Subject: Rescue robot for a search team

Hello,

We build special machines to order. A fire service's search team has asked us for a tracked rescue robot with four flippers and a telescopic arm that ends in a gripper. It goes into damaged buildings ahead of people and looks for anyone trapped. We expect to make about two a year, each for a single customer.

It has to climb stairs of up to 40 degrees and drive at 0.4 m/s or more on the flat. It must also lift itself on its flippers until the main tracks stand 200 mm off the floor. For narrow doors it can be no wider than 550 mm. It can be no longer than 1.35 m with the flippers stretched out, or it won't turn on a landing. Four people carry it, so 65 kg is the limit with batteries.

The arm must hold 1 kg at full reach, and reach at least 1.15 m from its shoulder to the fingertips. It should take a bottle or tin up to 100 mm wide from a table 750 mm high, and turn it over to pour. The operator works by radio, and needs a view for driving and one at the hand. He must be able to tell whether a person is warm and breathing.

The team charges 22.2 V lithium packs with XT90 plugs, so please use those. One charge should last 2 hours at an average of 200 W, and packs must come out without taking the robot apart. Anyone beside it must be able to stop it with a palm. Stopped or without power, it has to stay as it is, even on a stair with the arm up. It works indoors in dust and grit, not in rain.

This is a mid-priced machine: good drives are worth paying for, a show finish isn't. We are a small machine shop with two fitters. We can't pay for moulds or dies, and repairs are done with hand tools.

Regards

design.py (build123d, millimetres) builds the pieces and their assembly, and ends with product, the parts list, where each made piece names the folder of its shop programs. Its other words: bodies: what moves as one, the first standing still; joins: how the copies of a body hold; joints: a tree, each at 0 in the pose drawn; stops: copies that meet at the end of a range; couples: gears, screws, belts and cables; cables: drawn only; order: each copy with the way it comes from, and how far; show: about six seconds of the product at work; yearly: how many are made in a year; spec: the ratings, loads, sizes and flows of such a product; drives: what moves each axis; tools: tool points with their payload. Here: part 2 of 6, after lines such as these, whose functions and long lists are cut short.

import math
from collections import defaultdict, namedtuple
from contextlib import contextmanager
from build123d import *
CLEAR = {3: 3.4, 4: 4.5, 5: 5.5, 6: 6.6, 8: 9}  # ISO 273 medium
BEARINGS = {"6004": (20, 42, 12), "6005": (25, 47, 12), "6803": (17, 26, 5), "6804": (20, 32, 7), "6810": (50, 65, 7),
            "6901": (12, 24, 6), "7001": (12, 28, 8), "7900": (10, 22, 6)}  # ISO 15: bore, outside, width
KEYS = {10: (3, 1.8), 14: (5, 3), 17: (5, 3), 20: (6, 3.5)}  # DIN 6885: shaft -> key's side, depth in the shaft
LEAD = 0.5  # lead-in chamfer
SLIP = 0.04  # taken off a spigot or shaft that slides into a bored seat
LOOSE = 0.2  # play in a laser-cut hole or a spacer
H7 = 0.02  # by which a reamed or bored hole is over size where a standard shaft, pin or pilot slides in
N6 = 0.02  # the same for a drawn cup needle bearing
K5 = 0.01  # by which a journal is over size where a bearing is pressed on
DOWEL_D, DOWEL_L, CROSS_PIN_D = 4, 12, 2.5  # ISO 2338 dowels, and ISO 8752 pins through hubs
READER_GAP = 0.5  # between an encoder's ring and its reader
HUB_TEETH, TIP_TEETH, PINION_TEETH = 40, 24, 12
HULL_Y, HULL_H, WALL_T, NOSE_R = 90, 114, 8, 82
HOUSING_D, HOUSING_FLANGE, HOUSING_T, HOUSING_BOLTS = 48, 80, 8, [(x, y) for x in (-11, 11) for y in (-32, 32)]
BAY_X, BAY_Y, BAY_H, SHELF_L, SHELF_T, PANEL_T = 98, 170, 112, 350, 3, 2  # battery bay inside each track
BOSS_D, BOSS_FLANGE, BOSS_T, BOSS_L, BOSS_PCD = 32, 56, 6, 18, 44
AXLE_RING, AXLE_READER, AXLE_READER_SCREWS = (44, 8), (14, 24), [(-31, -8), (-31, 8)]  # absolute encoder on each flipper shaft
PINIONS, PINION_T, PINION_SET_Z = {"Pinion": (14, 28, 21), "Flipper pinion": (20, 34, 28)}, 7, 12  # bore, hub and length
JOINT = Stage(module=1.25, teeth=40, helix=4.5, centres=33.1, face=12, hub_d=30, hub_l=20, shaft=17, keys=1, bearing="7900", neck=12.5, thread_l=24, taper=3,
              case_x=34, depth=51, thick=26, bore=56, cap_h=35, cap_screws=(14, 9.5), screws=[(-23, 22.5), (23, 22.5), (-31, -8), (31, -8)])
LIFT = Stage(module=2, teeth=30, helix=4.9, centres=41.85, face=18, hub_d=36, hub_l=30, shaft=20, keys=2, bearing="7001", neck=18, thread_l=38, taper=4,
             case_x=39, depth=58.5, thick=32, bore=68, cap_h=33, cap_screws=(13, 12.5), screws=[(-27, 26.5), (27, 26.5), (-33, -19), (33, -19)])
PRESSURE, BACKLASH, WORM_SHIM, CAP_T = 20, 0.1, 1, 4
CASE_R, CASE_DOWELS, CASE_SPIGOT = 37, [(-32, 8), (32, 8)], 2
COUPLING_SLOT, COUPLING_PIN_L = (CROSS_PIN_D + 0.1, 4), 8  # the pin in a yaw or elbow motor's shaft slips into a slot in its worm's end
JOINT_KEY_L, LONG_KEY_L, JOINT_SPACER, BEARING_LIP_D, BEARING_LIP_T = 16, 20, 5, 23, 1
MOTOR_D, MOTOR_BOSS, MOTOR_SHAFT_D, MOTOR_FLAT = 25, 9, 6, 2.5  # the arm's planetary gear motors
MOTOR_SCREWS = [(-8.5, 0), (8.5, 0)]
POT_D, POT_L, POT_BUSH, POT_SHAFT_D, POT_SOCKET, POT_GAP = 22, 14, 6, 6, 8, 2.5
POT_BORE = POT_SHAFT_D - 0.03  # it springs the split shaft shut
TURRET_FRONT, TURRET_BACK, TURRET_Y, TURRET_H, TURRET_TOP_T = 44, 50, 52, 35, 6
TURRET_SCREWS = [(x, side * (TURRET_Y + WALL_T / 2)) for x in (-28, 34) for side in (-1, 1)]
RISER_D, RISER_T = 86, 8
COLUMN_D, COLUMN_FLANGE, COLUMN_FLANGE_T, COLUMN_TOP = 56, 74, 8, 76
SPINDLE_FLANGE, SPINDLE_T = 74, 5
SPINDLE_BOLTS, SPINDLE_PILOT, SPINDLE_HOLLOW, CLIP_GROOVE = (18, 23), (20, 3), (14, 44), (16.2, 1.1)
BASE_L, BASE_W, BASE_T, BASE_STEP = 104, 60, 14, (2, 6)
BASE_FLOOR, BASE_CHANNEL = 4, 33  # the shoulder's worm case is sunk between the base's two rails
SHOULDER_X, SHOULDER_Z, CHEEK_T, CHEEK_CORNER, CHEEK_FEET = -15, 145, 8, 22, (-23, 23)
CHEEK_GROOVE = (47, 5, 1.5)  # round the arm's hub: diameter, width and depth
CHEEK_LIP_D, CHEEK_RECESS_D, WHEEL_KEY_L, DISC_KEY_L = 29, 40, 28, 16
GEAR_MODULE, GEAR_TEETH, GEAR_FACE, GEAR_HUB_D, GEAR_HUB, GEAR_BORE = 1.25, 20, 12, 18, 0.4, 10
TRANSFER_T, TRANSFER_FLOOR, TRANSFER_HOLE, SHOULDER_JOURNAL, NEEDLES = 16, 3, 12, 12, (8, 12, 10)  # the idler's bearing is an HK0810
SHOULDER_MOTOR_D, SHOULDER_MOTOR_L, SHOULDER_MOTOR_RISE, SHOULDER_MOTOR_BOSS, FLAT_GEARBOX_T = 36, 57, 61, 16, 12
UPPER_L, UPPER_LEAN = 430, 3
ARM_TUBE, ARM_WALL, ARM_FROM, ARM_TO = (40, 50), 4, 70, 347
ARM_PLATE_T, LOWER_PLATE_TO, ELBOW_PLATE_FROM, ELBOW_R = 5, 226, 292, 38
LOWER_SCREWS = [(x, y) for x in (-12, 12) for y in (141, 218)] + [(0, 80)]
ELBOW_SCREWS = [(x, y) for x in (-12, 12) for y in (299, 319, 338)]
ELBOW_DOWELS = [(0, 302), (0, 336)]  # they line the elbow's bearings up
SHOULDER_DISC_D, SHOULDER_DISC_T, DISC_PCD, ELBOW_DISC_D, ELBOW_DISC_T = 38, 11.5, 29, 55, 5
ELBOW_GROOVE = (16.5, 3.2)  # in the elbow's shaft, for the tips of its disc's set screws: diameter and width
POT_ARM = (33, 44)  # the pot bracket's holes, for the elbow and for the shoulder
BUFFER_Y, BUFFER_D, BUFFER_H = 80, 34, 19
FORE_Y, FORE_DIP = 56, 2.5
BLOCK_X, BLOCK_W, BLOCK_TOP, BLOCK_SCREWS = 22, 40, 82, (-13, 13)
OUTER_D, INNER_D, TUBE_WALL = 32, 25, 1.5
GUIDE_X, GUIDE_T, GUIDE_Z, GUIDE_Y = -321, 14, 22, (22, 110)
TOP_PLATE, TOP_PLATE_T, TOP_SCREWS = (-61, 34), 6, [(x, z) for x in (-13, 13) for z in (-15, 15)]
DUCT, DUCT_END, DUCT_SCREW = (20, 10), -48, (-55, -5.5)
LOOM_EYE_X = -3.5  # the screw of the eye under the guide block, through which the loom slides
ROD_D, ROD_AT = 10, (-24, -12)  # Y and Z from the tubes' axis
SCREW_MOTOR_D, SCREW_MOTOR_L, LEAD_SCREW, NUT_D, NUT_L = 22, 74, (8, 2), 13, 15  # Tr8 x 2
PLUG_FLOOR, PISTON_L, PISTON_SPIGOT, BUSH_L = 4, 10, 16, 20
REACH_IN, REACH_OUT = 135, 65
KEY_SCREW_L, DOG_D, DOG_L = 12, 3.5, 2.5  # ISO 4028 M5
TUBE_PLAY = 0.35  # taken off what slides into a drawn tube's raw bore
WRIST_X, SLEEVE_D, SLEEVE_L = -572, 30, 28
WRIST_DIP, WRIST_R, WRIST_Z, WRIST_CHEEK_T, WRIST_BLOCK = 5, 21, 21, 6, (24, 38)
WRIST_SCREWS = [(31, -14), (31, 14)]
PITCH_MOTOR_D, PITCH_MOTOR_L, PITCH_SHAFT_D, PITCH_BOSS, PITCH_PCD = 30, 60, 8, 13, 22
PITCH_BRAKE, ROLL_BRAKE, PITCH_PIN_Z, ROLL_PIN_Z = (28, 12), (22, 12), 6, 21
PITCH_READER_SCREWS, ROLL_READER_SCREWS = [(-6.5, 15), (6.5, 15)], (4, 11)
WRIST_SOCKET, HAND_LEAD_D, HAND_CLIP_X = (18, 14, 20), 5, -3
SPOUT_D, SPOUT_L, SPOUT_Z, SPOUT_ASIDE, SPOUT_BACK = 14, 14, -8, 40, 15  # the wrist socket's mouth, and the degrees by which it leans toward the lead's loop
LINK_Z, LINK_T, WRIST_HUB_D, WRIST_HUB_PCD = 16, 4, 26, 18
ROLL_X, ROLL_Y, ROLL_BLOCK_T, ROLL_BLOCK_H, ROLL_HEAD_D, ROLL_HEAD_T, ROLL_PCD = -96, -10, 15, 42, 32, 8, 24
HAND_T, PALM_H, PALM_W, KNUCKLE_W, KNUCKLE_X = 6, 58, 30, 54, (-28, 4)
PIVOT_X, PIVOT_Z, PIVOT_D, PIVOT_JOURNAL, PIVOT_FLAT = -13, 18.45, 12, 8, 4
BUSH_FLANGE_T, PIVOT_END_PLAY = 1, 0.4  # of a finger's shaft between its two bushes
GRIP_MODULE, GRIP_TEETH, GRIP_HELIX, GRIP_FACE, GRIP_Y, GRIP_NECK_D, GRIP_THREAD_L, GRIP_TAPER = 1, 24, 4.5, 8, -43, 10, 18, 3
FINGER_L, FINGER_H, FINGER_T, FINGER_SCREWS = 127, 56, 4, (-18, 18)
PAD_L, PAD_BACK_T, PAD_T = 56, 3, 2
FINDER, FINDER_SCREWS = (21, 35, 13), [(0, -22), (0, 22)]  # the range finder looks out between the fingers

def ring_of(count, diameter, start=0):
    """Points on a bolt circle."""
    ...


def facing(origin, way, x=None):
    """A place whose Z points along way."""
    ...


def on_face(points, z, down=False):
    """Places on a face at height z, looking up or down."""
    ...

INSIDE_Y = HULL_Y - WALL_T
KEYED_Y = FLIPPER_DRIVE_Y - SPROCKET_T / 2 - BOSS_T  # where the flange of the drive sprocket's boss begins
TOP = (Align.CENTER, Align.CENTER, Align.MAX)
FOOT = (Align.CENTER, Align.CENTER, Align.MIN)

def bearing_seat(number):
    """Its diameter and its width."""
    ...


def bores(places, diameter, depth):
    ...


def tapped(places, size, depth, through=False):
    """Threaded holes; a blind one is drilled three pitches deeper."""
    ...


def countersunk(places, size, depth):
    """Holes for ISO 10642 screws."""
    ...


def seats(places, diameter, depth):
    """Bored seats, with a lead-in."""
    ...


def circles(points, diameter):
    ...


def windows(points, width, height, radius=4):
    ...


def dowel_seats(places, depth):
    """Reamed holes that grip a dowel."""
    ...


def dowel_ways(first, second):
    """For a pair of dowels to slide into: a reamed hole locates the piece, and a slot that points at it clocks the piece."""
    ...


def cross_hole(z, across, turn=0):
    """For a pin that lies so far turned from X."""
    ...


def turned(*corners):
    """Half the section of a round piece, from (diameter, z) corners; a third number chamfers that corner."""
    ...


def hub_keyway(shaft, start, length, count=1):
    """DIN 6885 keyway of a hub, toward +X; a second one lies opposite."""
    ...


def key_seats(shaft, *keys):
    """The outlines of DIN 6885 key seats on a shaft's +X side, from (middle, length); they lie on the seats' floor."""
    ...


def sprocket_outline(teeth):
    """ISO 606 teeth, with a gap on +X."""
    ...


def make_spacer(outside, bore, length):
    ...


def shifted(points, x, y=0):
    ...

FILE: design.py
def make_drive_shaft(pinion, teeth_at, key):
    """A gear motor's output shaft, with its key; it ends with its pinion, whose teeth lie so far from the motor's face."""
    diameter, _, hub = PINIONS[pinion]
    length = teeth_at - PINION_T / 2 + hub
    with BuildPart() as shaft:
        revolve(turned((0, -10), (diameter, -10), (diameter, length, LEAD), (0, length)))
        extrude(key_seats(diameter, (length - LEAD - key / 2, key)), amount=KEYS[diameter][0])
    return shaft.part


def pinion_set_screw(diameter):
    return [facing((0, diameter / 2, PINION_SET_Z), (0, 1, 0))]


def make_pinion(name):
    """Finished-bore sprocket; its teeth are centred on z = 0."""
    bore, hub, length = PINIONS[name]
    with BuildPart() as pinion:
        extrude(sprocket_outline(PINION_TEETH), amount=PINION_T / 2, both=True)
        Cylinder(hub / 2, length - PINION_T / 2, align=FOOT)
        Cylinder(bore / 2, 2 * length, mode=Mode.SUBTRACT)
        hub_keyway(bore, -PINION_T / 2, length)
        bores(pinion_set_screw(hub), 5, hub / 2)
    return pinion.part


def make_axle_reader():
    """In its bearing housing's axes."""
    deep, wide = AXLE_READER
    high = INSIDE_Y - HOUSING_T - KEYED_Y - BOSS_L + AXLE_RING[1]
    with BuildPart() as reader:
        with Locations((-AXLE_RING[0] / 2 - READER_GAP - deep / 2, 0, -HOUSING_T)):
            Box(deep, wide, high, align=TOP)
        bores(on_face(AXLE_READER_SCREWS, -HOUSING_T), CLEAR[3], high)
    return reader.part


# ---- Gears

def gear_radius(module, teeth, helix=0):
    return module * teeth / 2 / math.cos(math.radians(helix))


def gear_outline(module, teeth, helix=0):
    """Involute teeth, with a tooth on +X."""
    radius, pressure = gear_radius(module, teeth, helix), math.radians(PRESSURE)
    base, root, crest = radius * math.cos(pressure), radius - 1.25 * module, radius + module
    involute = lambda r: math.tan(math.acos(base / r)) - math.acos(base / r)
    half = lambda r: math.degrees(math.pi / 2 / teeth - BACKLASH / 2 / radius + involute(radius) - involute(max(r, base)))
    polar = lambda r, angle: Vector(r, 0).rotate(Axis.Z, angle)
    foot = max(base, root)
    flank = [foot, (foot + crest) / 2, crest]
    with BuildSketch() as outline:
        with BuildLine():
            for k in range(teeth):
                a, b = k * 360 / teeth, (k + 1) * 360 / teeth
                ThreePointArc(*[polar(r, a - half(r)) for r in flank])
                Line(polar(crest, a - half(crest)), polar(crest, a + half(crest)))
                ThreePointArc(*[polar(r, a + half(r)) for r in flank])
                gap = [polar(root, a + half(foot)), polar(root, b - half(foot))]
                Polyline(*([polar(foot, a + half(foot)), *gap, polar(foot, b - half(foot))] if foot > root else gap))
        make_face()
    return outline.sketch


def helical_rim(module, teeth, helix, face):
    """Right-handed teeth that mesh with a lightly loaded worm, centred on z = 0."""
    twist = math.degrees(face * math.tan(math.radians(helix)) / gear_radius(module, teeth, helix))
    outline = Pos(0, 0, -face / 2) * Rot(0, 0, -twist / 2) * gear_outline(module, teeth, helix).face()
    return Solid.extrude_linear_with_rotation(outline, (0, 0, -face / 2), (0, 0, face), twist)


def worm_sizes(module, helix):
    """Tip diameter, root diameter, lead, and the groove's width at its root. The backlash is cut in the wheel."""
    pitch_d, lead = module / math.sin(math.radians(helix)), math.pi * module / math.cos(math.radians(helix))
    return pitch_d + 2 * module, pitch_d - 2.4 * module, lead, lead / 2 - 2.4 * module * math.tan(math.radians(PRESSURE))


def cut_worm_thread(module, helix, length):
    """A right-handed single start, with a groove on +X at z = 0."""
    tip, root, lead, width = worm_sizes(module, helix)
    mouth = width + (tip + 0.2 - root) * math.tan(math.radians(PRESSURE))
    with BuildSketch(Plane.XZ) as groove:
        Polygon((root / 2, -width / 2), (tip / 2 + 0.1, -mouth / 2), (tip / 2 + 0.1, mouth / 2), (root / 2, width / 2), align=None)
    one_turn = Solid.sweep(groove.sketch.face(), Edge.make_helix(lead, lead, root / 2), is_frenet=True)
    turns = math.ceil(length / 2 / lead + 0.5)
    for k in range(-turns, turns):
        add(one_turn.moved(Pos(0, 0, k * lead)), mode=Mode.SUBTRACT)


def wheel_gap(stage, z):
    """The section at z of the gap that a hob of the worm's shape cuts in its wheel, on +X."""
    tip, _, lead, _ = worm_sizes(stage.module, stage.helix)
    radius = gear_radius(stage.module, stage.teeth, stage.helix)
    floor = stage.centres - math.sqrt((tip / 2 + 0.2 * stage.module) ** 2 - z ** 2)

    def thread(side, x):
        half = lead / 4 + BACKLASH / 2 - (math.hypot(stage.centres - x, z) - tip / 2 + stage.module) * math.tan(math.radians(PRESSURE))
        return side * half + lead * math.atan2(z, stage.centres - x) / (2 * math.pi)

    def contact(side, x):  # a point of the thread touches when its normal passes through the pitch point
        y = (radius - x) * 0.01 / (thread(side, x + 0.005) - thread(side, x - 0.005))
        return Vector(x, y).rotate(Axis.Z, math.degrees((thread(side, x) - y) / radius))

    crest = radius + 1.5 * stage.module
    flanks = [[contact(side, floor + (crest - floor) * share) for share in (0.05, 0.55, 1)] for side in (-1, 1)]
    with BuildSketch(Plane.XY.offset(z)) as gap:
        with BuildLine():
            for flank in flanks:
                ThreePointArc(*flank)
            Polyline(flanks[0][0], *[flank[0].normalized() * floor for flank in flanks], flanks[1][0])
            Polyline(flanks[0][2], *[flank[2].normalized() * (crest + 2 * stage.module) for flank in flanks], flanks[1][2])
        make_face()
    return gap.sketch


# ---- Worm stages of yaw, shoulder and elbow

SHAFT_SPACERS = {"Joint spacer": JOINT_SPACER, "Short joint spacer": JOINT_SPACER - BEARING_LIP_T,
                 "Wheel spacer": (JOINT.thick - JOINT.hub_l) / 2 + ARM_PLATE_T - BEARING_LIP_T - BEARINGS["6803"][2],  # faced at assembly until the elbow's wheel just turns free
                 "Elbow spacer": (ARM_TUBE[1] - BLOCK_W) / 2 + BEARING_LIP_T}
GEAR_Z, GEAR_L = TRANSFER_FLOOR + 0.1, GEAR_FACE + 2 * GEAR_HUB  # where the spur gears begin in the transfer case, and their length
WORM_KEY_Z = LIFT.case_x + GEAR_Z + GEAR_L / 2
WORM_KEY_SEAT = (WORM_KEY_Z + KEYS[GEAR_BORE][0] / 2, GEAR_FACE + 2 * KEYS[GEAR_BORE][0])  # it runs out at the worm's end


def worm_axis(stage):
    """In the case's axes; Z points to the motor."""
    return facing((0, -stage.centres, 0), (1, 0, 0), (0, 1, 0))


def cap_screws(stage):
    x, y = stage.cap_screws
    return [(u, v) for u in (-x, x) for v in (-y, y)]


def worm_crest(stage):
    """The (diameter, z) corners of the thread's blank."""
    tip, half = worm_sizes(stage.module, stage.helix)[0], stage.thread_l / 2
    return [(stage.neck, -half), (tip, stage.taper - half), (tip, half - stage.taper), (stage.neck, half)]


def worm_blank(stage, *drive_end):
    """drive_end: its corners beyond the journal at +Z."""
    bore, _, width = BEARINGS[stage.bearing]
    journal, end = bore + K5, stage.case_x - WORM_SHIM
    return turned((0, -end), (journal, -end, 0.3), (journal, width - end), (stage.neck, width - end), *worm_crest(stage),
                  (stage.neck, end - width), (journal, end - width), (journal, end, 0.3), *drive_end)


def make_worm():
    end = JOINT.case_x - WORM_SHIM
    with BuildPart() as worm:
        revolve(worm_blank(JOINT, (0, end)))
        cut_worm_thread(JOINT.module, JOINT.helix, JOINT.thread_l)
        bores(on_face([(0, 0)], end), MOTOR_SHAFT_D + H7, 17)
        with Locations((0, 0, end)):
            Box(JOINT.neck, *COUPLING_SLOT, align=TOP, mode=Mode.SUBTRACT)
    return worm.part


def make_shoulder_worm():
    """A spur gear is keyed to its end."""
    end = WORM_KEY_Z + GEAR_L / 2
    with BuildPart() as worm:
        revolve(worm_blank(LIFT, (GEAR_BORE, LIFT.case_x - WORM_SHIM), (GEAR_BORE, end, 0.3), (0, end)))
        cut_worm_thread(LIFT.module, LIFT.helix, LIFT.thread_l)
        extrude(key_seats(GEAR_BORE, WORM_KEY_SEAT), amount=GEAR_BORE, mode=Mode.SUBTRACT)
    return worm.part


def make_worm_wheel(stage):
    """Bought with a finished bore. Its throat wraps the worm, so that the teeth bear along lines; a tooth lies on +X."""
    radius, half, bore = gear_radius(stage.module, stage.teeth, stage.helix), stage.face / 2, stage.shaft + H7
    rim, hub = 2 * radius + 3 * stage.module, stage.hub_l / 2
    with BuildPart() as gap:
        loft([wheel_gap(stage, (half + 0.1) * k / 2) for k in range(-2, 3)])
    with BuildPart() as wheel:
        revolve(turned((bore, -hub, LEAD), (stage.hub_d, -hub, LEAD), (stage.hub_d, -half), (rim, -half), (rim, half), (stage.hub_d, half), (stage.hub_d, hub, LEAD), (bore, hub, LEAD)))
        Torus(stage.centres, stage.centres - radius - stage.module, mode=Mode.SUBTRACT)
        with PolarLocations(0, stage.teeth, 180 / stage.teeth):
            add(gap.part, mode=Mode.SUBTRACT)
        hub_keyway(stage.shaft, -hub, stage.hub_l, stage.keys)
    return wheel.part


def case_holes(stage):
    """The worm's bearings go into one bore from both ends, and the caps preload them through shims."""
    axis = worm_axis(stage)
    seats(on_face([(0, 0)], stage.thick / 2), stage.bore, stage.thick)
    seats([axis * side * Pos(0, 0, stage.case_x) for side in (Location(), Rot(180, 0, 0))], bearing_seat(stage.bearing)[0], stage.case_x)
    tapped(on_face(stage.screws, stage.thick / 2), 4, stage.thick, through=True)
    tapped([axis * place for way in (-1, 1) for place in on_face(cap_screws(stage), way * stage.case_x, way < 0)], 3, 8)


def make_worm_case():
    with BuildPart() as case:
        with BuildSketch() as outline:
            Circle(CASE_R)
            Rectangle(2 * JOINT.case_x, JOINT.depth, align=(Align.CENTER, Align.MAX))
            fillet(outline.vertices().filter_by_position(Axis.Y, -CASE_R, -1), 9)
        extrude(amount=JOINT.thick / 2, both=True)
        case_holes(JOINT)
        dowel_seats(on_face(CASE_DOWELS, JOINT.thick / 2), DOWEL_L - ARM_PLATE_T + 2)
    return case.part


def shoulder_outline(depth):
    side = [(LIFT.case_x, -depth), (LIFT.case_x, CHEEK_CORNER), (CHEEK_CORNER, LIFT.case_x)]
    with BuildSketch() as outline:
        Polygon(*side, *[(-x, y) for x, y in reversed(side)], align=None)
    return outline.sketch


def make_shoulder_case():
    with BuildPart() as case:
        extrude(shoulder_outline(LIFT.depth), amount=LIFT.thick / 2, both=True)
        case_holes(LIFT)
    return case.part


def cap_outline(stage):
    with BuildSketch() as outline:
        RectangleRounded(stage.cap_h, stage.thick, 2)
        circles(cap_screws(stage), CLEAR[3])
    return outline.sketch


def make_worm_cap(stage):
    with BuildPart() as cap:
        extrude(cap_outline(stage), amount=CAP_T)
    return cap.part


def make_worm_motor_plate():
    with BuildPart() as plate:
        extrude(cap_outline(JOINT), amount=CAP_T)
        bores(on_face([(0, 0)], CAP_T), MOTOR_BOSS + H7, CAP_T)
        countersunk(on_face(MOTOR_SCREWS, 0, down=True), 3, CAP_T)
    return plate.part


def make_shaft_spacer(name):
    return make_spacer(20, JOINT.shaft + 0.1, SHAFT_SPACERS[name])


def joint_shaft(stage, start, end, *keys):
    """keys: (middle, length). A socket at its +Z end takes a potentiometer's shaft."""
    revolve(turned((0, start), (stage.shaft, start, LEAD), (stage.shaft, end, LEAD), (0, end)))
    for k in range(stage.keys):
        extrude(key_seats(stage.shaft, *keys).rotate(Axis.Z, 180 * k), amount=stage.shaft, mode=Mode.SUBTRACT)
    bores(on_face([(0, 0)], end), POT_BORE, POT_SOCKET + 2)


def make_pot_bracket():
    with BuildPart() as bracket:
        with BuildSketch():
            Circle(9)
            SlotCenterPoint((POT_ARM[1] / 2, 0), (0, 0), 9)
        extrude(amount=POT_BUSH)
        bores(on_face([(x, 0) for x in POT_ARM], POT_BUSH), CLEAR[3], POT_BUSH)
        tapped(on_face([(0, 0)], POT_BUSH), 10, POT_BUSH, through=True)
    return bracket.part


# ---- Turret

TURRET_TOP = TURRET_H + TURRET_TOP_T
COLUMN_Z = TURRET_TOP + RISER_T
YAW_WHEEL_Z = TURRET_H - JOINT.thick / 2
COLUMN_FOOT = YAW_WHEEL_Z + JOINT.hub_l / 2
SPINDLE_END = YAW_WHEEL_Z - JOINT.thick / 2 + 0.5
BASE_Z = COLUMN_TOP + 1 + SPINDLE_T
CHEEK_DEPTH = SHOULDER_Z - BASE_Z - BASE_T
YAW_SCREWS = [(x, -y) for x, y in JOINT.screws]  # the yaw case lies face down
COVER_SCREWS = [(y, z) for y in (-TURRET_Y - WALL_T / 2, TURRET_Y + WALL_T / 2) for z in (9, 26)]
SPINDLE_SCREWS = [(x * SPINDLE_BOLTS[0], y * SPINDLE_BOLTS[1]) for x in (-1, 1) for y in (-1, 1)]
FOOT_SCREWS = [(SHOULDER_X + x, side * (LIFT.thick + CHEEK_T) / 2) for x in CHEEK_FEET for side in (-1, 1)]
BASE_RAIL_END = SHOULDER_X + LIFT.case_x - LOOSE
JUNCTION_AT, JUNCTION_SCREWS = (43, -23), [(-4.5, 0), (4.5, 0)]


def make_turret_wall():
    with BuildPart() as wall:
        with BuildSketch():
            with Locations((-TURRET_FRONT, 0)):
                Rectangle(TURRET_FRONT + TURRET_BACK, TURRET_H, align=(Align.MIN, Align.MIN))
            windows([(3, TURRET_H / 2)], 44, 17)
        extrude(amount=WALL_T)
        tapped([facing((x, y, WALL_T / 2), (0, way, 0)) for x, _ in TURRET_SCREWS[::2] for y, way in ((0, -1), (TURRET_H, 1))], 4, 10)
        tapped([facing((-TURRET_FRONT, z, WALL_T / 2), (-1, 0, 0)) for _, z in COVER_SCREWS[:2]], 3, 8)
    return wall.part


def make_turret_front():
    with BuildPart() as plate:
        with BuildSketch():
            RectangleRounded(2 * (TURRET_Y + WALL_T), TURRET_TOP, 2, align=(Align.CENTER, Align.MIN))
            windows([(-11, 19), (11, 19)], 9, 19, 3)
            circles(COVER_SCREWS, CLEAR[3])
        extrude(amount=PANEL_T)
    return plate.part


def make_turret_top():
    with BuildPart() as plate:
        with BuildSketch():
            with Locations((-TURRET_FRONT, 0)):
                RectangleRounded(TURRET_FRONT + TURRET_BACK, 2 * (TURRET_Y + WALL_T), 2, align=(Align.MIN, Align.CENTER))
            circles([(0, 0)], JOINT.bore + LOOSE)
        extrude(amount=TURRET_TOP_T)
        bores(on_face(YAW_SCREWS, TURRET_TOP_T), CLEAR[4], TURRET_TOP_T)
        countersunk(on_face(TURRET_SCREWS, TURRET_TOP_T), 4, TURRET_TOP_T)
    return plate.part


def make_riser_ring():
    with BuildPart() as ring:
        revolve(turned((JOINT.bore + 0.1, 0, LEAD), (RISER_D, 0, LEAD), (RISER_D, RISER_T, LEAD), (JOINT.bore + 0.1, RISER_T, LEAD)))
        bores(on_face(YAW_SCREWS, RISER_T), CLEAR[4], RISER_T)
        bores([facing((x, y, RISER_T / 2), (x, y, 0)) for x, y in ring_of(12, RISER_D)], 3.5, 5)
    return ring.part


def make_column():
    """Its spigot centres the yaw case; heights are from the deck."""
    seat, width = bearing_seat("6005")
    flange, upper, lower = COLUMN_Z + COLUMN_FLANGE_T, COLUMN_TOP - 1 - width, COLUMN_FOOT + width
    with BuildPart() as column:
        revolve(turned((seat, COLUMN_FOOT, LEAD), (JOINT.bore - SLIP, COLUMN_FOOT, LEAD), (JOINT.bore - SLIP, COLUMN_Z), (COLUMN_FLANGE, COLUMN_Z, LEAD), (COLUMN_FLANGE, flange, LEAD),
                       (COLUMN_D, flange), (COLUMN_D, COLUMN_TOP, LEAD), (seat, COLUMN_TOP, LEAD), (seat, upper), (seat - 4, upper), (seat - 4, lower), (seat, lower)))
        bores(on_face(YAW_SCREWS, flange), CLEAR[4], COLUMN_FLANGE_T)
    return column.part


def make_column_spacer():
    """Between the inner rings of the column's bearings."""
    bore, _, width = BEARINGS["6005"]
    return make_spacer(bore + 5, bore + LOOSE, COLUMN_TOP - 1 - COLUMN_FOOT - 2 * width)


def make_spindle():
    """It slides into the column's bearings; the groove takes a DIN 471 circlip 17 x 1 under the wheel."""
    journal, groove = BEARINGS["6005"][0] - H7, YAW_WHEEL_Z - JOINT.hub_l / 2
    (root, wide), (pilot, high), (hollow, deep) = CLIP_GROOVE, SPINDLE_PILOT, SPINDLE_HOLLOW
    with BuildPart() as spindle:
        revolve(turned((0, SPINDLE_END), (JOINT.shaft, SPINDLE_END, 0.3), (JOINT.shaft, groove - wide), (root, groove - wide), (root, groove), (JOINT.shaft, groove),
                       (JOINT.shaft, COLUMN_FOOT), (journal, COLUMN_FOOT, LEAD), (journal, COLUMN_TOP - 1), (28, COLUMN_TOP - 1), (28, BASE_Z - SPINDLE_T),
                       (SPINDLE_FLANGE, BASE_Z - SPINDLE_T, LEAD), (SPINDLE_FLANGE, BASE_Z, LEAD), (pilot - SLIP, BASE_Z), (pilot - SLIP, BASE_Z + high, LEAD), (0, BASE_Z + high)))
        extrude(key_seats(JOINT.shaft, (YAW_WHEEL_Z, JOINT_KEY_L)), amount=JOINT.shaft, mode=Mode.SUBTRACT)
        bores(on_face([(0, 0)], BASE_Z + high), hollow, deep)
        bores(on_face([(0, 0)], SPINDLE_END, down=True), POT_BORE, POT_SOCKET + 4)
        countersunk(on_face(SPINDLE_SCREWS, BASE_Z - SPINDLE_T, down=True), 5, SPINDLE_T)
    return spindle.part


def make_yaw_cover():
    """It keeps the grease in and carries the potentiometer."""
    with BuildPart() as cover:
        Cylinder(CASE_R + 1.5, POT_BUSH, align=FOOT)
        countersunk(on_face(JOINT.screws, POT_BUSH), 4, POT_BUSH)
        tapped(on_face([(0, 0)], POT_BUSH), 10, POT_BUSH, through=True)
    return cover.part


def make_shoulder_base():
    """The cheeks stand on its rails; the right rail ends at the transfer case."""
    with BuildPart() as base:
        with BuildSketch():
            RectangleRounded(BASE_L, BASE_W, 3)
        extrude(amount=BASE_T)
        with BuildSketch(Plane.XY.offset(BASE_FLOOR)):
            Rectangle(BASE_L, BASE_CHANNEL)
            with Locations((BASE_RAIL_END, 0)):
                Rectangle(BASE_L, BASE_W, align=(Align.MIN, Align.MIN))
        extrude(amount=BASE_T, mode=Mode.SUBTRACT)
        with Locations((0, -BASE_W / 2, BASE_T), (0, BASE_W / 2, BASE_T)):
            Box(BASE_L, 2 * BASE_STEP[0], BASE_STEP[1], align=TOP, mode=Mode.SUBTRACT)
        seats(on_face([(0, 0)], 0, down=True), SPINDLE_PILOT[0], BASE_FLOOR)
        tapped(on_face(SPINDLE_SCREWS, BASE_T), 5, BASE_T, through=True)
        tapped(on_face(shifted(JUNCTION_SCREWS, *JUNCTION_AT), BASE_T), 3, BASE_T, through=True)
        countersunk(on_face(FOOT_SCREWS, 0, down=True), 4, BASE_T)
    return base.part


# ---- Shoulder

GEAR_CENTRES, GEAR_TIP_D = GEAR_MODULE * GEAR_TEETH + 0.05, GEAR_MODULE * (GEAR_TEETH + 2)
GEAR_ROOM_D, IDLER_SEAT = GEAR_TIP_D + 0.7, NEEDLES[0] - 0.03
GEAR_AXES = [(0, -k * GEAR_CENTRES) for k in range(3)]  # in the worm's axes: worm, idler, motor
GEAR_ROOM_DEPTHS = [TRANSFER_T - TRANSFER_FLOOR + more for more in (0, 0, 0.3)]  # the motor's shaft reaches further in where the cover's sheet is thin
TRANSFER_SCREWS = cap_screws(LIFT) + shifted(cap_screws(LIFT), *GEAR_AXES[2])
ARM_Z = ARM_TUBE[1] / 2
SHOULDER_KEY_Z = ARM_Z + DISC_KEY_L / 2
SHOULDER_END = ARM_Z + DISC_KEY_L + 2
SHOULDER_SEATS = [(0, WHEEL_KEY_L), *[(way * SHOULDER_KEY_Z + way * 2, DISC_KEY_L + 10) for way in (-1, 1)]]  # the outer ones run out at the shaft's ends
DISC_SCREWS = ring_of(4, DISC_PCD, 45)


def disc_set_screws(diameter):
    """Over the two keys."""
    return [facing((way * diameter / 2, 0, SHOULDER_DISC_T / 2), (way, 0, 0)) for way in (-1, 1)]


def make_shoulder_cheek():
    """z = 0 lies on the worm case, which its spigot enters."""
    with BuildPart() as cheek:
        extrude(shoulder_outline(CHEEK_DEPTH), amount=CHEEK_T)
        Cylinder((LIFT.bore - SLIP) / 2, CASE_SPIGOT, align=TOP)
        bores(on_face([(0, 0)], -CASE_SPIGOT, down=True), CHEEK_RECESS_D, CASE_SPIGOT)
        seats(on_face([(0, 0)], 0, down=True), bearing_seat("6804")[0], CHEEK_T - BEARING_LIP_T)
        bores(on_face([(0, 0)], CHEEK_T), CHEEK_LIP_D, CHEEK_T)
        with BuildSketch(Plane.XY.offset(CHEEK_T)):
            Circle((CHEEK_GROOVE[0] + CHEEK_GROOVE[1]) / 2)
            circles([(0, 0)], CHEEK_GROOVE[0] - CHEEK_GROOVE[1])
        extrude(amount=-CHEEK_GROOVE[2], mode=Mode.SUBTRACT)
        countersunk(on_face(LIFT.screws, CHEEK_T), 4, CHEEK_T)
        tapped(on_face([(0, -POT_ARM[1])], CHEEK_T), 3, CHEEK_T, through=True)
        tapped([facing((x, -CHEEK_DEPTH, CHEEK_T / 2), (0, -1, 0)) for x in CHEEK_FEET], 4, 12)
    return cheek.part


def make_shoulder_shaft():
    with BuildPart() as shaft:
        joint_shaft(LIFT, -SHOULDER_END, SHOULDER_END, *SHOULDER_SEATS)
    return shaft.part


def transfer_outline():
    with BuildSketch() as outline:
        with Locations(GEAR_AXES[1]):
            RectangleRounded(LIFT.cap_h, 2 * GEAR_CENTRES + LIFT.thick, 2)
    return outline.sketch


def make_transfer_case():
    """Three spur gears lead the drive sideways, so that the arm folds back past the motor."""
    with BuildPart() as case:
        extrude(transfer_outline(), amount=TRANSFER_T)
        for axis, depth in zip(GEAR_AXES, GEAR_ROOM_DEPTHS):
            bores(on_face([axis], TRANSFER_T), GEAR_ROOM_D, depth)
        bores(on_face(GEAR_AXES[:1], TRANSFER_T), TRANSFER_HOLE, TRANSFER_T)
        bores(on_face(GEAR_AXES[1:2], TRANSFER_T), IDLER_SEAT, TRANSFER_T)
        bores(on_face(TRANSFER_SCREWS[:4], TRANSFER_T), CLEAR[3], TRANSFER_T)
        tapped(on_face(TRANSFER_SCREWS[4:], TRANSFER_T), 3, TRANSFER_T, through=True)
    return case.part


def make_transfer_cover():
    with BuildPart() as cover:
        extrude(transfer_outline(), amount=CAP_T)
        bores(on_face(TRANSFER_SCREWS, CAP_T), CLEAR[3], CAP_T)
        bores(on_face(GEAR_AXES[1:2], CAP_T), NEEDLES[0] + H7, CAP_T)
        bores(on_face(GEAR_AXES[2:], CAP_T), SHOULDER_MOTOR_BOSS + H7, CAP_T)
    return cover.part


def spur_gear(bore):
    with Locations((0, 0, GEAR_HUB)):
        add(Solid.extrude(gear_outline(GEAR_MODULE, GEAR_TEETH).face(), (0, 0, GEAR_FACE)))
    Cylinder(GEAR_HUB_D / 2, GEAR_L, align=FOOT)
    seats(on_face([(0, 0)], GEAR_L), bore, GEAR_L)


def make_idler_gear():
    with BuildPart() as gear:
        spur_gear(NEEDLES[1] - N6)
    return gear.part


def make_motor_gear():
    """On the motor's shaft and on the worm alike."""
    with BuildPart() as gear:
        spur_gear(GEAR_BORE + H7)
        hub_keyway(GEAR_BORE, 0, GEAR_L)
    return gear.part


def make_shoulder_disc():
    bore = LIFT.shaft + H7
    with BuildPart() as disc:
        revolve(turned((bore, 0, LEAD), (SHOULDER_DISC_D, 0), (SHOULDER_DISC_D, SHOULDER_DISC_T, LEAD), (bore, SHOULDER_DISC_T, LEAD)))
        hub_keyway(LIFT.shaft, 0, SHOULDER_DISC_T, LIFT.keys)
        countersunk(on_face(DISC_SCREWS, SHOULDER_DISC_T), 3, SHOULDER_DISC_T)
        tapped(disc_set_screws(SHOULDER_DISC_D), 4, SHOULDER_DISC_D / 4, through=True)
    return disc.part


def make_shoulder_post():
    return make_spacer(8, CLEAR[3], SHOULDER_END + POT_GAP - LIFT.thick / 2 - CHEEK_T)


# ---- Upper arm and elbow

ELBOW_CASE = Pos(0, 0, -ARM_Z - ARM_PLATE_T - JOINT.thick / 2) * Rot(0, 0, -90)  # from the elbow's axis: worm in front, motor down
ELBOW_CASE_SCREWS, ELBOW_CASE_DOWELS = ([(y, -x) for x, y in points] for points in (JOINT.screws, CASE_DOWELS))
ELBOW_SEATS = [(ELBOW_CASE.position.Z, LONG_KEY_L), (0, LONG_KEY_L)]
ELBOW_END = ARM_Z + ARM_PLATE_T + 1 + ELBOW_DISC_T
ELBOW_START = ELBOW_CASE.position.Z - JOINT.hub_l / 2 - JOINT_SPACER - BEARINGS["6803"][2]


def make_arm_tube():
    """It lies along Y."""
    with BuildPart() as tube:
        with BuildSketch(Plane.XZ.offset(-ARM_FROM)):
            Rectangle(*ARM_TUBE)
            Rectangle(ARM_TUBE[0] - 2 * ARM_WALL, ARM_TUBE[1] - 2 * ARM_WALL, mode=Mode.SUBTRACT)
        extrude(amount=ARM_FROM - ARM_TO)
        tapped(on_face(LOWER_SCREWS + ELBOW_SCREWS, ARM_Z) + on_face(LOWER_SCREWS + ELBOW_SCREWS, -ARM_Z, down=True), 4, ARM_WALL, through=True)
        dowel_seats(on_face(ELBOW_DOWELS, ARM_Z), ARM_TUBE[1])
        tapped([facing((-ARM_TUBE[0] / 2, BUFFER_Y, 0), (-1, 0, 0))], 4, ARM_WALL, through=True)
    return tube.part


def make_lower_arm_plate():
    """It lies along X, and shares the two keys' load with the disc that is screwed to it."""
    with BuildPart() as plate:
        with BuildSketch():
            Circle(ARM_TUBE[0] / 2)
            Rectangle(LOWER_PLATE_TO, ARM_TUBE[0], align=(Align.MIN, Align.CENTER))
        extrude(amount=ARM_PLATE_T)
        bores(on_face([(0, 0)], ARM_PLATE_T), LIFT.shaft + H7, ARM_PLATE_T)
        hub_keyway(LIFT.shaft, 0, ARM_PLATE_T, LIFT.keys)
        countersunk(on_face([(y, -x) for x, y in LOWER_SCREWS], ARM_PLATE_T), 4, ARM_PLATE_T)
        tapped(on_face(DISC_SCREWS, ARM_PLATE_T), 3, ARM_PLATE_T, through=True)
    return plate.part


def elbow_plate_outline():
    """About the elbow's axis."""
    with BuildSketch() as outline:
        Circle(ELBOW_R)
        Rectangle(ARM_TUBE[0], UPPER_L - ELBOW_PLATE_FROM, align=(Align.CENTER, Align.MAX))
        fillet(outline.vertices().filter_by_position(Axis.Y, -ELBOW_R, -1), 50)
        circles(shifted(ELBOW_SCREWS, 0, -UPPER_L), CLEAR[4])
        dowel_ways(*shifted(ELBOW_DOWELS, 0, -UPPER_L))
    return outline.sketch


def elbow_plate_seat():
    """A bearing goes in from z = 0, against a lip."""
    seats(on_face([(0, 0)], 0, down=True), bearing_seat("6803")[0], ARM_PLATE_T - BEARING_LIP_T)
    bores(on_face([(0, 0)], ARM_PLATE_T), BEARING_LIP_D, ARM_PLATE_T)


def make_elbow_bearing_plate():
    with BuildPart() as plate:
        extrude(elbow_plate_outline(), amount=ARM_PLATE_T)
        elbow_plate_seat()
        tapped(on_face(ring_of(1, 2 * POT_ARM[0]) + ring_of(2, 2 * POT_ARM[0], 150) + ring_of(1, 2 * POT_ARM[0], 205), ARM_PLATE_T), 3, ARM_PLATE_T, through=True)
    return plate.part

def make_elbow_drive_plate():
    """z = 0 lies on the worm case."""
    with BuildPart() as plate:
        with BuildSketch():
            add(elbow_plate_outline())
            dowel_ways(*ELBOW_CASE_DOWELS)
        extrude(amount=ARM_PLATE_T)
        elbow_plate_seat()  # this bearing and the cover's straddle the worm wheel, and their lips take its side thrust
        countersunk(on_face(ELBOW_CASE_SCREWS, ARM_PLATE_T), 4, ARM_PLATE_T)
    return plate.part


def make_elbow_cover():
    """z = 0 lies on the worm case, which its spigot enters."""
    seat, width = bearing_seat("6803")
    floor = JOINT.hub_l / 2 + JOINT_SPACER + width - JOINT.thick / 2
    with BuildPart() as cover:
        revolve(turned((seat, -CASE_SPIGOT, LEAD), (JOINT.bore - SLIP, -CASE_SPIGOT, LEAD), (JOINT.bore - SLIP, 0), (2 * CASE_R, 0), (2 * CASE_R, 3, LEAD), (34, 3), (34, floor + 2, 1),
                       (BEARING_LIP_D, floor + 2), (BEARING_LIP_D, floor), (seat, floor)))
        bores(on_face(JOINT.screws, 3), CLEAR[4], 3)
    return cover.part


def make_elbow_shaft():
    with BuildPart() as shaft:
        joint_shaft(JOINT, ELBOW_START, ELBOW_END, *ELBOW_SEATS)
        (root, wide), middle = ELBOW_GROOVE, ELBOW_END - ELBOW_DISC_T / 2
        revolve(turned((root, middle - wide / 2), (JOINT.shaft + 1, middle - wide / 2), (JOINT.shaft + 1, middle + wide / 2), (root, middle + wide / 2)), mode=Mode.SUBTRACT)
    return shaft.part


def elbow_disc_screws(radius):
    """Two set screws, whose tips lie in the shaft's groove."""
    return [facing((0, way * radius, 1 + ELBOW_DISC_T / 2), (0, way, 0)) for way in (-1, 1)]


def make_elbow_disc():
    """It turns with the forearm; the small hole shows how far."""
    bore = JOINT.shaft + H7
    with BuildPart() as disc:
        revolve(turned((bore, -BEARING_LIP_T, 0.3), (20, -BEARING_LIP_T), (20, 1), (ELBOW_DISC_D, 1), (ELBOW_DISC_D, 1 + ELBOW_DISC_T, LEAD), (bore, 1 + ELBOW_DISC_T)))
        countersunk(on_face([(-18, 0)], 1 + ELBOW_DISC_T), 3, ELBOW_DISC_T)
        bores(elbow_disc_screws(ELBOW_DISC_D / 2), CLEAR[3], 11)
        tapped(elbow_disc_screws(ELBOW_DISC_D / 2 - 11), 3, 9, through=True)
    return disc.part


def make_elbow_post():
    return make_spacer(8, CLEAR[3], ELBOW_END + POT_GAP - ARM_Z - ARM_PLATE_T)


# ---- Forearm

ALONG = facing((0, FORE_Y, 0), (-1, 0, 0), (0, 0, 1))  # the tubes' axes: Z forward, Y up, X to the left
OUTER_BORE, INNER_BORE, OUTER_SEAT = OUTER_D - 2 * TUBE_WALL, INNER_D - 2 * TUBE_WALL, OUTER_D + 0.1
PISTON_Z = BLOCK_X + REACH_IN
ROD_END = -GUIDE_X - GUIDE_T - REACH_OUT
INNER_END = -WRIST_X - WRIST_BLOCK[0]
INNER_L = INNER_END - PISTON_Z - PISTON_L
KEY_SLOT = (REACH_IN + REACH_OUT + 6, DOG_D + 0.1)
KEY_SLOT_Z = -GUIDE_X - GUIDE_T / 2 - PISTON_Z - PISTON_L + (REACH_IN - REACH_OUT) / 2
ROD_POINT = (ROD_AT[1], ROD_AT[0])
PLUG_SCREWS = [facing((side * BLOCK_W / 2, 0, z), (side, 0, 0)) for side in (-1, 1) for z in BLOCK_SCREWS]
PISTON_SCREWS = [facing((side * INNER_D / 2, 0, 5), (side, 0, 0)) for side in (-1, 1)]
GUIDE_SCREWS = [facing((side * GUIDE_Z, 0, -GUIDE_T / 2), (side, 0, 0)) for side in (-1, 1)]  # from the outer tube's end; they pin block, tube and bush, and the right one is the key screw
SCREW_MOTOR_SCREWS = [(0, -8.5), (0, 8.5)]
CAMERA_SCREWS, CAMERA_BODY, CAMERA_PIVOT, CAMERA_TAPE = [(0, -18.5), (0, 18.5)], (20, 26, 36), 24, (7.5, 8.5)
GUIDE_SIDE_SCREWS = (-27, -20)
LOWER_CAMERA_AT, LOWER_CAMERA_SCREWS = (-9, -46), [(-7, 0), (7, 0)]
THERMAL_Y, THERMAL_SCREWS = 18, [(0, -4), (0, 4)]


def make_forearm_block():
    with BuildPart() as block:
        with BuildSketch():
            Circle(BLOCK_X)
            Rectangle(2 * BLOCK_X, BLOCK_TOP, align=(Align.CENTER, Align.MIN))
            windows([(0, 24)], 32, 20, 7)
        extrude(amount=BLOCK_W / 2, both=True)
        seats(on_face([(0, 0)], BLOCK_W / 2), JOINT.shaft + H7, BLOCK_W)
        hub_keyway(JOINT.shaft, -BLOCK_W / 2, BLOCK_W)
        seats([ALONG * Pos(0, 0, BLOCK_X)], OUTER_SEAT, 2 * BLOCK_X)
        tapped([ALONG * place for place in PLUG_SCREWS], 4, BLOCK_W / 2, through=True)
        tapped([facing((x, BLOCK_TOP, z), (0, 1, 0)) for x, z in TOP_SCREWS], 3, 8)
    return block.part


def make_forearm_top():
    with BuildPart() as plate:
        with BuildSketch():
            with Locations((TOP_PLATE[0], 0)):
                RectangleRounded(TOP_PLATE[1] - TOP_PLATE[0], BLOCK_W + 4, 4, align=(Align.MIN, Align.CENTER))
            windows([(-36, 0)], 18, 22)  # to feed the cameras' lead into the duct
        extrude(amount=TOP_PLATE_T)
        countersunk(on_face(TOP_SCREWS + [DUCT_SCREW], TOP_PLATE_T), 3, TOP_PLATE_T)
    return plate.part


def round_tube(outside, wall, start, end):
    with BuildSketch(Plane.XY.offset(start)) as section:
        Circle(outside / 2)
        Circle(outside / 2 - wall, mode=Mode.SUBTRACT)
    extrude(section.sketch, amount=end - start)


def make_outer_tube():
    with BuildPart() as tube:
        round_tube(OUTER_D, TUBE_WALL, -BLOCK_X, -GUIDE_X)
        bores(PLUG_SCREWS, 4.1, BLOCK_W / 2)
        bores([Pos(0, 0, -GUIDE_X) * place for place in GUIDE_SCREWS], 5.1, GUIDE_Z)
    return tube.part


def make_inner_tube():
    """The key screw runs in the slot on its right side, and takes the hand's roll torque."""
    with BuildPart() as tube:
        round_tube(INNER_D, TUBE_WALL, 0, INNER_L)
        bores(PISTON_SCREWS, CLEAR[3], INNER_D / 2)
        bores([facing((0, INNER_D / 2, INNER_L - GUIDE_T / 2), (0, 1, 0))], 5.1, INNER_D / 2)
        with BuildSketch(Plane.YZ):
            with Locations((0, KEY_SLOT_Z)):
                SlotOverall(*KEY_SLOT, rotation=90)
        extrude(amount=-INNER_D, mode=Mode.SUBTRACT)
    return tube.part


def make_motor_plug():
    """It carries the lead screw's motor, and is the telescope's inner stop."""
    floor = BLOCK_X - PLUG_FLOOR
    with BuildPart() as plug:
        revolve(turned((SCREW_MOTOR_D + 0.4, -BLOCK_X, LEAD), (OUTER_BORE - TUBE_PLAY, -BLOCK_X, LEAD), (OUTER_BORE - TUBE_PLAY, BLOCK_X, LEAD), (9, BLOCK_X), (9, floor), (SCREW_MOTOR_D + 0.4, floor)))
        bores(PLUG_SCREWS, 4.1, BLOCK_W / 2)
        countersunk(on_face(SCREW_MOTOR_SCREWS, BLOCK_X), 3, PLUG_FLOOR)
    return plug.part


def make_piston():
    """z = 0 lies on the inner tube's end; the nut sits in its spigot."""
    with BuildPart() as piston:
        revolve(turned((9, -PISTON_L), (OUTER_BORE - TUBE_PLAY, -PISTON_L, LEAD), (OUTER_BORE - TUBE_PLAY, 0, LEAD), (INNER_BORE - TUBE_PLAY, 0), (INNER_BORE - TUBE_PLAY, PISTON_SPIGOT, LEAD),
                       (NUT_D, PISTON_SPIGOT, LEAD), (NUT_D, 0), (9, 0)))
        tapped(PISTON_SCREWS, 3, INNER_D / 2, through=True)
    return piston.part


def make_tube_bush():
    with BuildPart() as bush:
        revolve(turned((INNER_D + 0.25, -BUSH_L, 0.3), (OUTER_BORE - TUBE_PLAY, -BUSH_L, LEAD), (OUTER_BORE - TUBE_PLAY, 0), (OUTER_D, 0), (OUTER_D, 2), (INNER_D + 0.25, 2, LEAD)))
        bores(GUIDE_SCREWS, 5.1, GUIDE_Z)
    return bush.part


def make_guide_block():
    """About the tubes' axis."""
    low, high = (y - FORE_Y for y in GUIDE_Y)
    with BuildPart() as block:
        with BuildSketch():
            with Locations((0, low)):
                RectangleRounded(2 * GUIDE_Z, high - low, 1, align=(Align.CENTER, Align.MIN))
            windows([(0, 35)], 24, 20, 5)
        extrude(amount=GUIDE_T)
        seats(on_face([(0, 0)], GUIDE_T), OUTER_SEAT, GUIDE_T)
        seats(on_face([ROD_POINT], GUIDE_T), ROD_D + LOOSE, GUIDE_T)
        tapped([Pos(0, 0, GUIDE_T) * place for place in GUIDE_SCREWS], 5, GUIDE_Z, through=True)
        tapped([facing((GUIDE_Z, y, GUIDE_T / 2), (1, 0, 0)) for y in GUIDE_SIDE_SCREWS], 3, 7)
        tapped([facing((-GUIDE_Z, THERMAL_Y + y, GUIDE_T / 2), (-1, 0, 0)) for _, y in THERMAL_SCREWS], 3, 6)
        tapped([facing((x, high, GUIDE_T / 2), (0, 1, 0)) for _, x in CAMERA_SCREWS], 3, 8)
        tapped([facing((LOOM_EYE_X, low, GUIDE_T / 2), (0, -1, 0))], 4, 8)
    return block.part


def make_sensor_plate():
    """It hangs on the guide block's side; X points back from the block's middle, Y up from the tubes' axis."""
    with BuildPart() as plate:
        with BuildSketch() as outline:
            with Locations((-8, -38)):
                Rectangle(30, 44)
            fillet(outline.vertices().group_by(Axis.Y)[0], 10)
            circles([(0, y) for y in GUIDE_SIDE_SCREWS] + shifted(LOWER_CAMERA_SCREWS, *LOWER_CAMERA_AT), CLEAR[3])
        extrude(amount=PANEL_T)
    return plate.part


def make_cable_duct():
    with BuildPart() as duct:
        with BuildSketch(Plane.XY.offset(-DUCT_END)):
            Rectangle(*DUCT)
            Rectangle(DUCT[0] - 2 * TUBE_WALL, DUCT[1] - 2 * TUBE_WALL, mode=Mode.SUBTRACT)
        extrude(amount=DUCT_END - GUIDE_X - GUIDE_T - 16)
        bores([facing((-DUCT_SCREW[1], DUCT[1] / 2, -DUCT_SCREW[0]), (0, 1, 0))], CLEAR[3], TUBE_WALL)
    return duct.part


def make_guide_rod():
    """A washer on its end is the telescope's outer stop."""
    with BuildPart() as rod:
        Cylinder(ROD_D / 2, INNER_END - ROD_END, align=FOOT)
        tapped(on_face([(0, 0)], 0, down=True), 4, 12)
    return rod.part


def make_tube_sleeve():
    return make_spacer(SLEEVE_D, INNER_D + 0.1, SLEEVE_L)


# ---- Wrist

WRIST_HUB_SCREWS = ring_of(3, WRIST_HUB_PCD, 0)
PIN_SET = Rot(0, 0, 60) * facing((0, 0, -9), (1, 0, 0))  # the axis of the set screw that keeps the hub's pivot pin in
PITCH_SCREWS = ring_of(4, PITCH_PCD, 45)
ROLL_SCREWS = [(ROLL_X - ROLL_BLOCK_T / 2, ROLL_Y + y) for y in (-17, 17)]
ROLL_HUB_SCREWS = ring_of(4, ROLL_PCD, 45)
ROLL_L = ROLL_BLOCK_T + 1 + ROLL_HEAD_T
SOCKET_MOUTH = Pos(0, -(ROLL_BLOCK_H + WRIST_SOCKET[1]) / 2, SPOUT_Z) * Rot(90 + SPOUT_BACK, 0, 0) * Rot(0, -SPOUT_ASIDE, 0) * Pos(0, 0, SPOUT_L)  # in the roll block's axes


def make_wrist_block():
    """About the tubes' axis."""
    thick = WRIST_BLOCK[1] - WRIST_BLOCK[0]
    with BuildPart() as block:
        with BuildSketch():
            with Locations((0, -7)):
                RectangleRounded(2 * WRIST_Z, 52, 1)
        extrude(amount=thick)
        seats(on_face([(0, 0)], thick), INNER_D + 0.1, thick)
        seats(on_face([ROD_POINT], thick), ROD_D + H7, thick)
        tapped([facing((side * WRIST_Z, y, thick / 2), (side, 0, 0)) for side in (-1, 1) for _, y in WRIST_SCREWS], 4, 9.5)
        tapped(on_face(PITCH_READER_SCREWS, thick), 3, 5)
        tapped([facing((0, 19, thick / 2), (0, 1, 0)), facing((WRIST_Z, 0, thick / 2), (1, 0, 0))], 5, 19, through=True)
        tapped([facing((ROD_POINT[0], -33, thick / 2), (0, -1, 0))], 4, 9, through=True)
    return block.part


def wrist_cheek_outline():
    with BuildSketch() as outline:
        with Locations((-WRIST_R, 0)):
            RectangleRounded(WRIST_R + WRIST_BLOCK[1], 2 * WRIST_R, 4, align=(Align.MIN, Align.CENTER))
    return outline.sketch


def make_wrist_motor_cheek():
    with BuildPart() as cheek:
        extrude(wrist_cheek_outline(), amount=WRIST_CHEEK_T)
        bores(on_face(WRIST_SCREWS, WRIST_CHEEK_T), CLEAR[4], WRIST_CHEEK_T)
        bores(on_face([(0, 0)], WRIST_CHEEK_T), PITCH_BOSS + H7, WRIST_CHEEK_T)
        countersunk(on_face(PITCH_SCREWS, 0, down=True), 3, WRIST_CHEEK_T)
    return cheek.part


def make_wrist_bush_cheek():
    with BuildPart() as cheek:
        extrude(wrist_cheek_outline(), amount=WRIST_CHEEK_T)
        bores(on_face(WRIST_SCREWS, WRIST_CHEEK_T), CLEAR[4], WRIST_CHEEK_T)
        bores(on_face([(0, 0)], WRIST_CHEEK_T), PITCH_SHAFT_D + 2, WRIST_CHEEK_T)
    return cheek.part


def make_wrist_hub():
    with BuildPart() as hub:
        revolve(turned((PITCH_SHAFT_D + H7, -LINK_Z, 0.3), (WRIST_HUB_D, -LINK_Z, LEAD), (WRIST_HUB_D, LINK_Z, LEAD), (PITCH_SHAFT_D + H7, LINK_Z, 0.3)))
        tapped(on_face(WRIST_HUB_SCREWS, LINK_Z) + on_face(WRIST_HUB_SCREWS, -LINK_Z, down=True), 3, 8)
        cross_hole(PITCH_PIN_Z, WRIST_HUB_D, 90)
        tapped([PIN_SET * Pos(0, 0, WRIST_HUB_D / 2)], 4, WRIST_HUB_D / 2, through=True)
    return hub.part


def make_wrist_plate(hand):
    """hand: 1 for the left plate, -1 for the right one, whose countersinks lie on its other face."""
    front, low = ROLL_X - ROLL_BLOCK_T, ROLL_Y - ROLL_BLOCK_H / 2
    with BuildPart() as plate:
        with BuildSketch():
            Circle(19)
            Polygon((0, 19), (ROLL_X + 2, 19), (ROLL_X + 2, 11), (front, 11), (front, low), (-48, low), (-44, -19), (0, -19), align=None)
            circles([(0, 0)], PITCH_SHAFT_D + 0.4)
            circles([(-30, 10), (-60, 12), (-56, -6), (-70, -6), (-64, -16)], 4)
        extrude(amount=LINK_T)
        countersunk(on_face(WRIST_HUB_SCREWS + ROLL_SCREWS, LINK_T if hand > 0 else 0, hand < 0), 3, LINK_T)
    return plate.part


def make_roll_block():
    """z = 0 lies on the roll motor; two bearings and a shim fill its bore."""
    with BuildPart() as block:
        Box(2 * LINK_Z, ROLL_BLOCK_H, ROLL_BLOCK_T, align=FOOT)
        seats(on_face([(0, 0)], ROLL_BLOCK_T), bearing_seat("6803")[0], ROLL_BLOCK_T - CAP_T)
        bores(on_face([(0, 0)], ROLL_BLOCK_T), MOTOR_BOSS + H7, ROLL_BLOCK_T)
        countersunk(on_face(MOTOR_SCREWS, CAP_T), 3, CAP_T)
        tapped([facing((side * LINK_Z, y - ROLL_Y, ROLL_BLOCK_T / 2), (side, 0, 0)) for side in (-1, 1) for _, y in ROLL_SCREWS], 3, 8)
        tapped(roll_block_screws(1) + roll_block_screws(-1), 3, 5)
    return block.part


def make_roll_hub():
    journal, head = BEARINGS["6803"][0] - SLIP, ROLL_L - ROLL_HEAD_T  # it slides into its bearings, and is set in medium retaining compound
    with BuildPart() as hub:
        revolve(turned((MOTOR_SHAFT_D + H7, CAP_T + 1, 0.3), (journal, CAP_T + 1, 0.3), (journal, ROLL_BLOCK_T), (20, ROLL_BLOCK_T), (20, head), (ROLL_HEAD_D, head),
                       (ROLL_HEAD_D, ROLL_L, LEAD), (MOTOR_SHAFT_D + H7, ROLL_L)))
        tapped(on_face(ROLL_HUB_SCREWS, ROLL_L), 3, ROLL_HEAD_T, through=True)
        cross_hole(ROLL_PIN_Z, ROLL_HEAD_D)
    return hub.part


# ---- Hand

KNUCKLE_Y = PALM_H / 2
PALM_SCREWS, PALM_PILOT = [(-HAND_T / 2, z) for z in (-5, 5)], MOTOR_SHAFT_D + 0.1
GRIP_PLATE_SCREWS = [(z, -KNUCKLE_Y - HAND_T / 2 - GRIP_Y) for z in (-12, 12)]  # from the worm's axis
GRIP_HUB_D, GRIP_HUB_L, GRIP_PIN_Y, GRIP_JOURNAL, GRIP_PHASE = 18, 8, 8, 6, 90 / GRIP_TEETH
GRIP_WORM = (KNUCKLE_X[0] + 0.6 - PIVOT_X, KNUCKLE_X[1] - 1.1 - PIVOT_X)
THRUST_WASHER, GRIP_SEAT_T, GRIP_SHAFT_HOLE = (12, MOTOR_SHAFT_D + 0.1, 0.5), 2.2, 6.5
PAD_SCREWS = [(x - FINGER_L, y) for x in (7, PAD_L - 5) for y in (-23, 23)]
PROBE_AT, EYE_AT = (58 - FINGER_L, -13), (62 - FINGER_L, 4)


def make_palm():
    """The roll motor's shaft centres it."""
    with BuildPart() as palm:
        Box(PALM_W, PALM_H, HAND_T, align=FOOT)
        bores(on_face([(0, 0)], HAND_T), PALM_PILOT, HAND_T)
        tapped(on_face(FINDER_SCREWS, HAND_T), 3, HAND_T, through=True)
        countersunk(on_face(ROLL_HUB_SCREWS, HAND_T), 3, HAND_T)
        tapped([facing((x, side * PALM_H / 2, HAND_T / 2), (0, side, 0)) for _, x in PALM_SCREWS for side in (-1, 1)], 3, 8)
    return palm.part


def make_knuckle_plate():
    """Above and below the palm; z = 0 lies on it."""
    with BuildPart() as plate:
        with BuildSketch():
            with Locations((KNUCKLE_X[0], 0)):
                RectangleRounded(KNUCKLE_X[1] - KNUCKLE_X[0], KNUCKLE_W, 5, align=(Align.MIN, Align.CENTER))
        extrude(amount=HAND_T)
        bores(on_face([(PIVOT_X, -PIVOT_Z), (PIVOT_X, PIVOT_Z)], HAND_T), PIVOT_JOURNAL + 2, HAND_T)
        countersunk(on_face(PALM_SCREWS, HAND_T), 3, HAND_T)
        tapped([facing((x, y, HAND_T / 2), (way, 0, 0)) for x, way in zip(KNUCKLE_X, (-1, 1)) for y, _ in GRIP_PLATE_SCREWS], 3, 7)
        tapped([facing((HAND_CLIP_X, KNUCKLE_W / 2, HAND_T / 2), (0, 1, 0))], 3, 5)
    return plate.part


def grip_plate_outline():
    with BuildSketch() as outline:
        with Locations((0, -KNUCKLE_Y - GRIP_Y)):
            RectangleRounded(33, 27, 3, align=(Align.CENTER, Align.MAX))
    return outline.sketch


def make_grip_motor_plate():
    """When the fingers grip, the worm bears on its inner face through a greased washer, and not on the gearhead."""
    with BuildPart() as plate:
        extrude(grip_plate_outline(), amount=CAP_T)
        bores(on_face(GRIP_PLATE_SCREWS, CAP_T), CLEAR[3], CAP_T)
        bores(on_face([(0, 0)], CAP_T), MOTOR_BOSS + H7, GRIP_SEAT_T)
        bores(on_face([(0, 0)], CAP_T), GRIP_SHAFT_HOLE, CAP_T)
        countersunk(on_face(MOTOR_SCREWS, 0, down=True), 3, CAP_T)
    return plate.part


def make_grip_bush_plate():
    with BuildPart() as plate:
        extrude(grip_plate_outline(), amount=CAP_T)
        countersunk(on_face(GRIP_PLATE_SCREWS, CAP_T), 3, CAP_T)
        bores(on_face([(0, 0)], CAP_T), GRIP_JOURNAL + 2, CAP_T)
    return plate.part


def make_grip_worm():
    """Its socket for the motor lies at +Z, its journal at -Z."""
    tip, front, back = worm_sizes(GRIP_MODULE, GRIP_HELIX)[0], -GRIP_WORM[0], -GRIP_WORM[1]
    neck, half = GRIP_NECK_D, GRIP_THREAD_L / 2
    with BuildPart() as worm:
        revolve(turned((0, back - 5), (GRIP_JOURNAL - 0.03, back - 5, 0.3), (GRIP_JOURNAL - 0.03, back), (neck, back), (neck, -half), (tip, GRIP_TAPER - half),
                       (tip, half - GRIP_TAPER), (neck, half), (neck, front, 0.3), (0, front)))
        cut_worm_thread(GRIP_MODULE, GRIP_HELIX, GRIP_THREAD_L)
        bores(on_face([(0, 0)], front), MOTOR_SHAFT_D + H7, 11)
        tapped([facing((neck / 2, 0, front - 3), (1, 0, 0))], 3, neck / 2, through=True)
    return worm.part


def make_finger_wheel():
    """Its hub hangs at -Z."""
    low = -GRIP_FACE / 2 - GRIP_HUB_L
    high = -GRIP_Y - KNUCKLE_Y - HAND_T - 2 * PIVOT_END_PLAY
    with BuildPart() as wheel:
        add(helical_rim(GRIP_MODULE, GRIP_TEETH, GRIP_HELIX, GRIP_FACE))
        with Locations((0, 0, low)):
            Cylinder(GRIP_HUB_D / 2, high - low, align=FOOT)
        Cylinder(PIVOT_JOURNAL / 2, 40, mode=Mode.SUBTRACT)
        cross_hole(-GRIP_PIN_Y, GRIP_HUB_D, -GRIP_PHASE)
    return wheel.part


def make_finger_shaft():
    """The finger lies on its flat, at +X; the wheel is pinned to its lower end."""
    body, journal, low = KNUCKLE_Y - BUSH_FLANGE_T - PIVOT_END_PLAY / 2, PIVOT_JOURNAL - 0.03, GRIP_Y - GRIP_FACE / 2 - GRIP_HUB_L
    with BuildPart() as shaft:
        revolve(turned((0, low), (journal, low, 0.3), (journal, -body), (PIVOT_D, -body), (PIVOT_D, body), (journal, body), (journal, KNUCKLE_Y + HAND_T, 0.3), (0, KNUCKLE_Y + HAND_T)))
        with Locations((PIVOT_FLAT, 0, 0)):
            Box(4, PIVOT_D, 2 * body, align=(Align.MIN, Align.CENTER, Align.CENTER), mode=Mode.SUBTRACT)
        cross_hole(GRIP_Y - GRIP_PIN_Y, PIVOT_JOURNAL)
        tapped([facing((PIVOT_FLAT, 0, z), (1, 0, 0)) for z in FINGER_SCREWS], 4, PIVOT_D, through=True)
    return shaft.part


def make_finger():
    with BuildPart() as finger:
        with BuildSketch():
            with Locations((6, 0)):
                RectangleRounded(FINGER_L + 6, FINGER_H - 0.4, 2, align=(Align.MAX, Align.CENTER))
            windows([(31 - FINGER_L, 0)], 36, 38, 1)
            windows([(-34, 0)], 48, 38, 3)
            circles([(0, y) for y in FINGER_SCREWS], CLEAR[4])
        extrude(amount=FINGER_T)
        tapped(on_face([PROBE_AT, EYE_AT, *PAD_SCREWS], FINGER_T), 3, FINGER_T, through=True)
    return finger.part


def make_pad_back():
    with BuildPart() as back:
        with BuildSketch():
            with Locations((PAD_L / 2 - FINGER_L, 0)):
                RectangleRounded(PAD_L, FINGER_H - 1, 2)
        extrude(amount=PAD_BACK_T)
        countersunk(on_face(PAD_SCREWS, 0, down=True), 3, PAD_BACK_T)
    return back.part
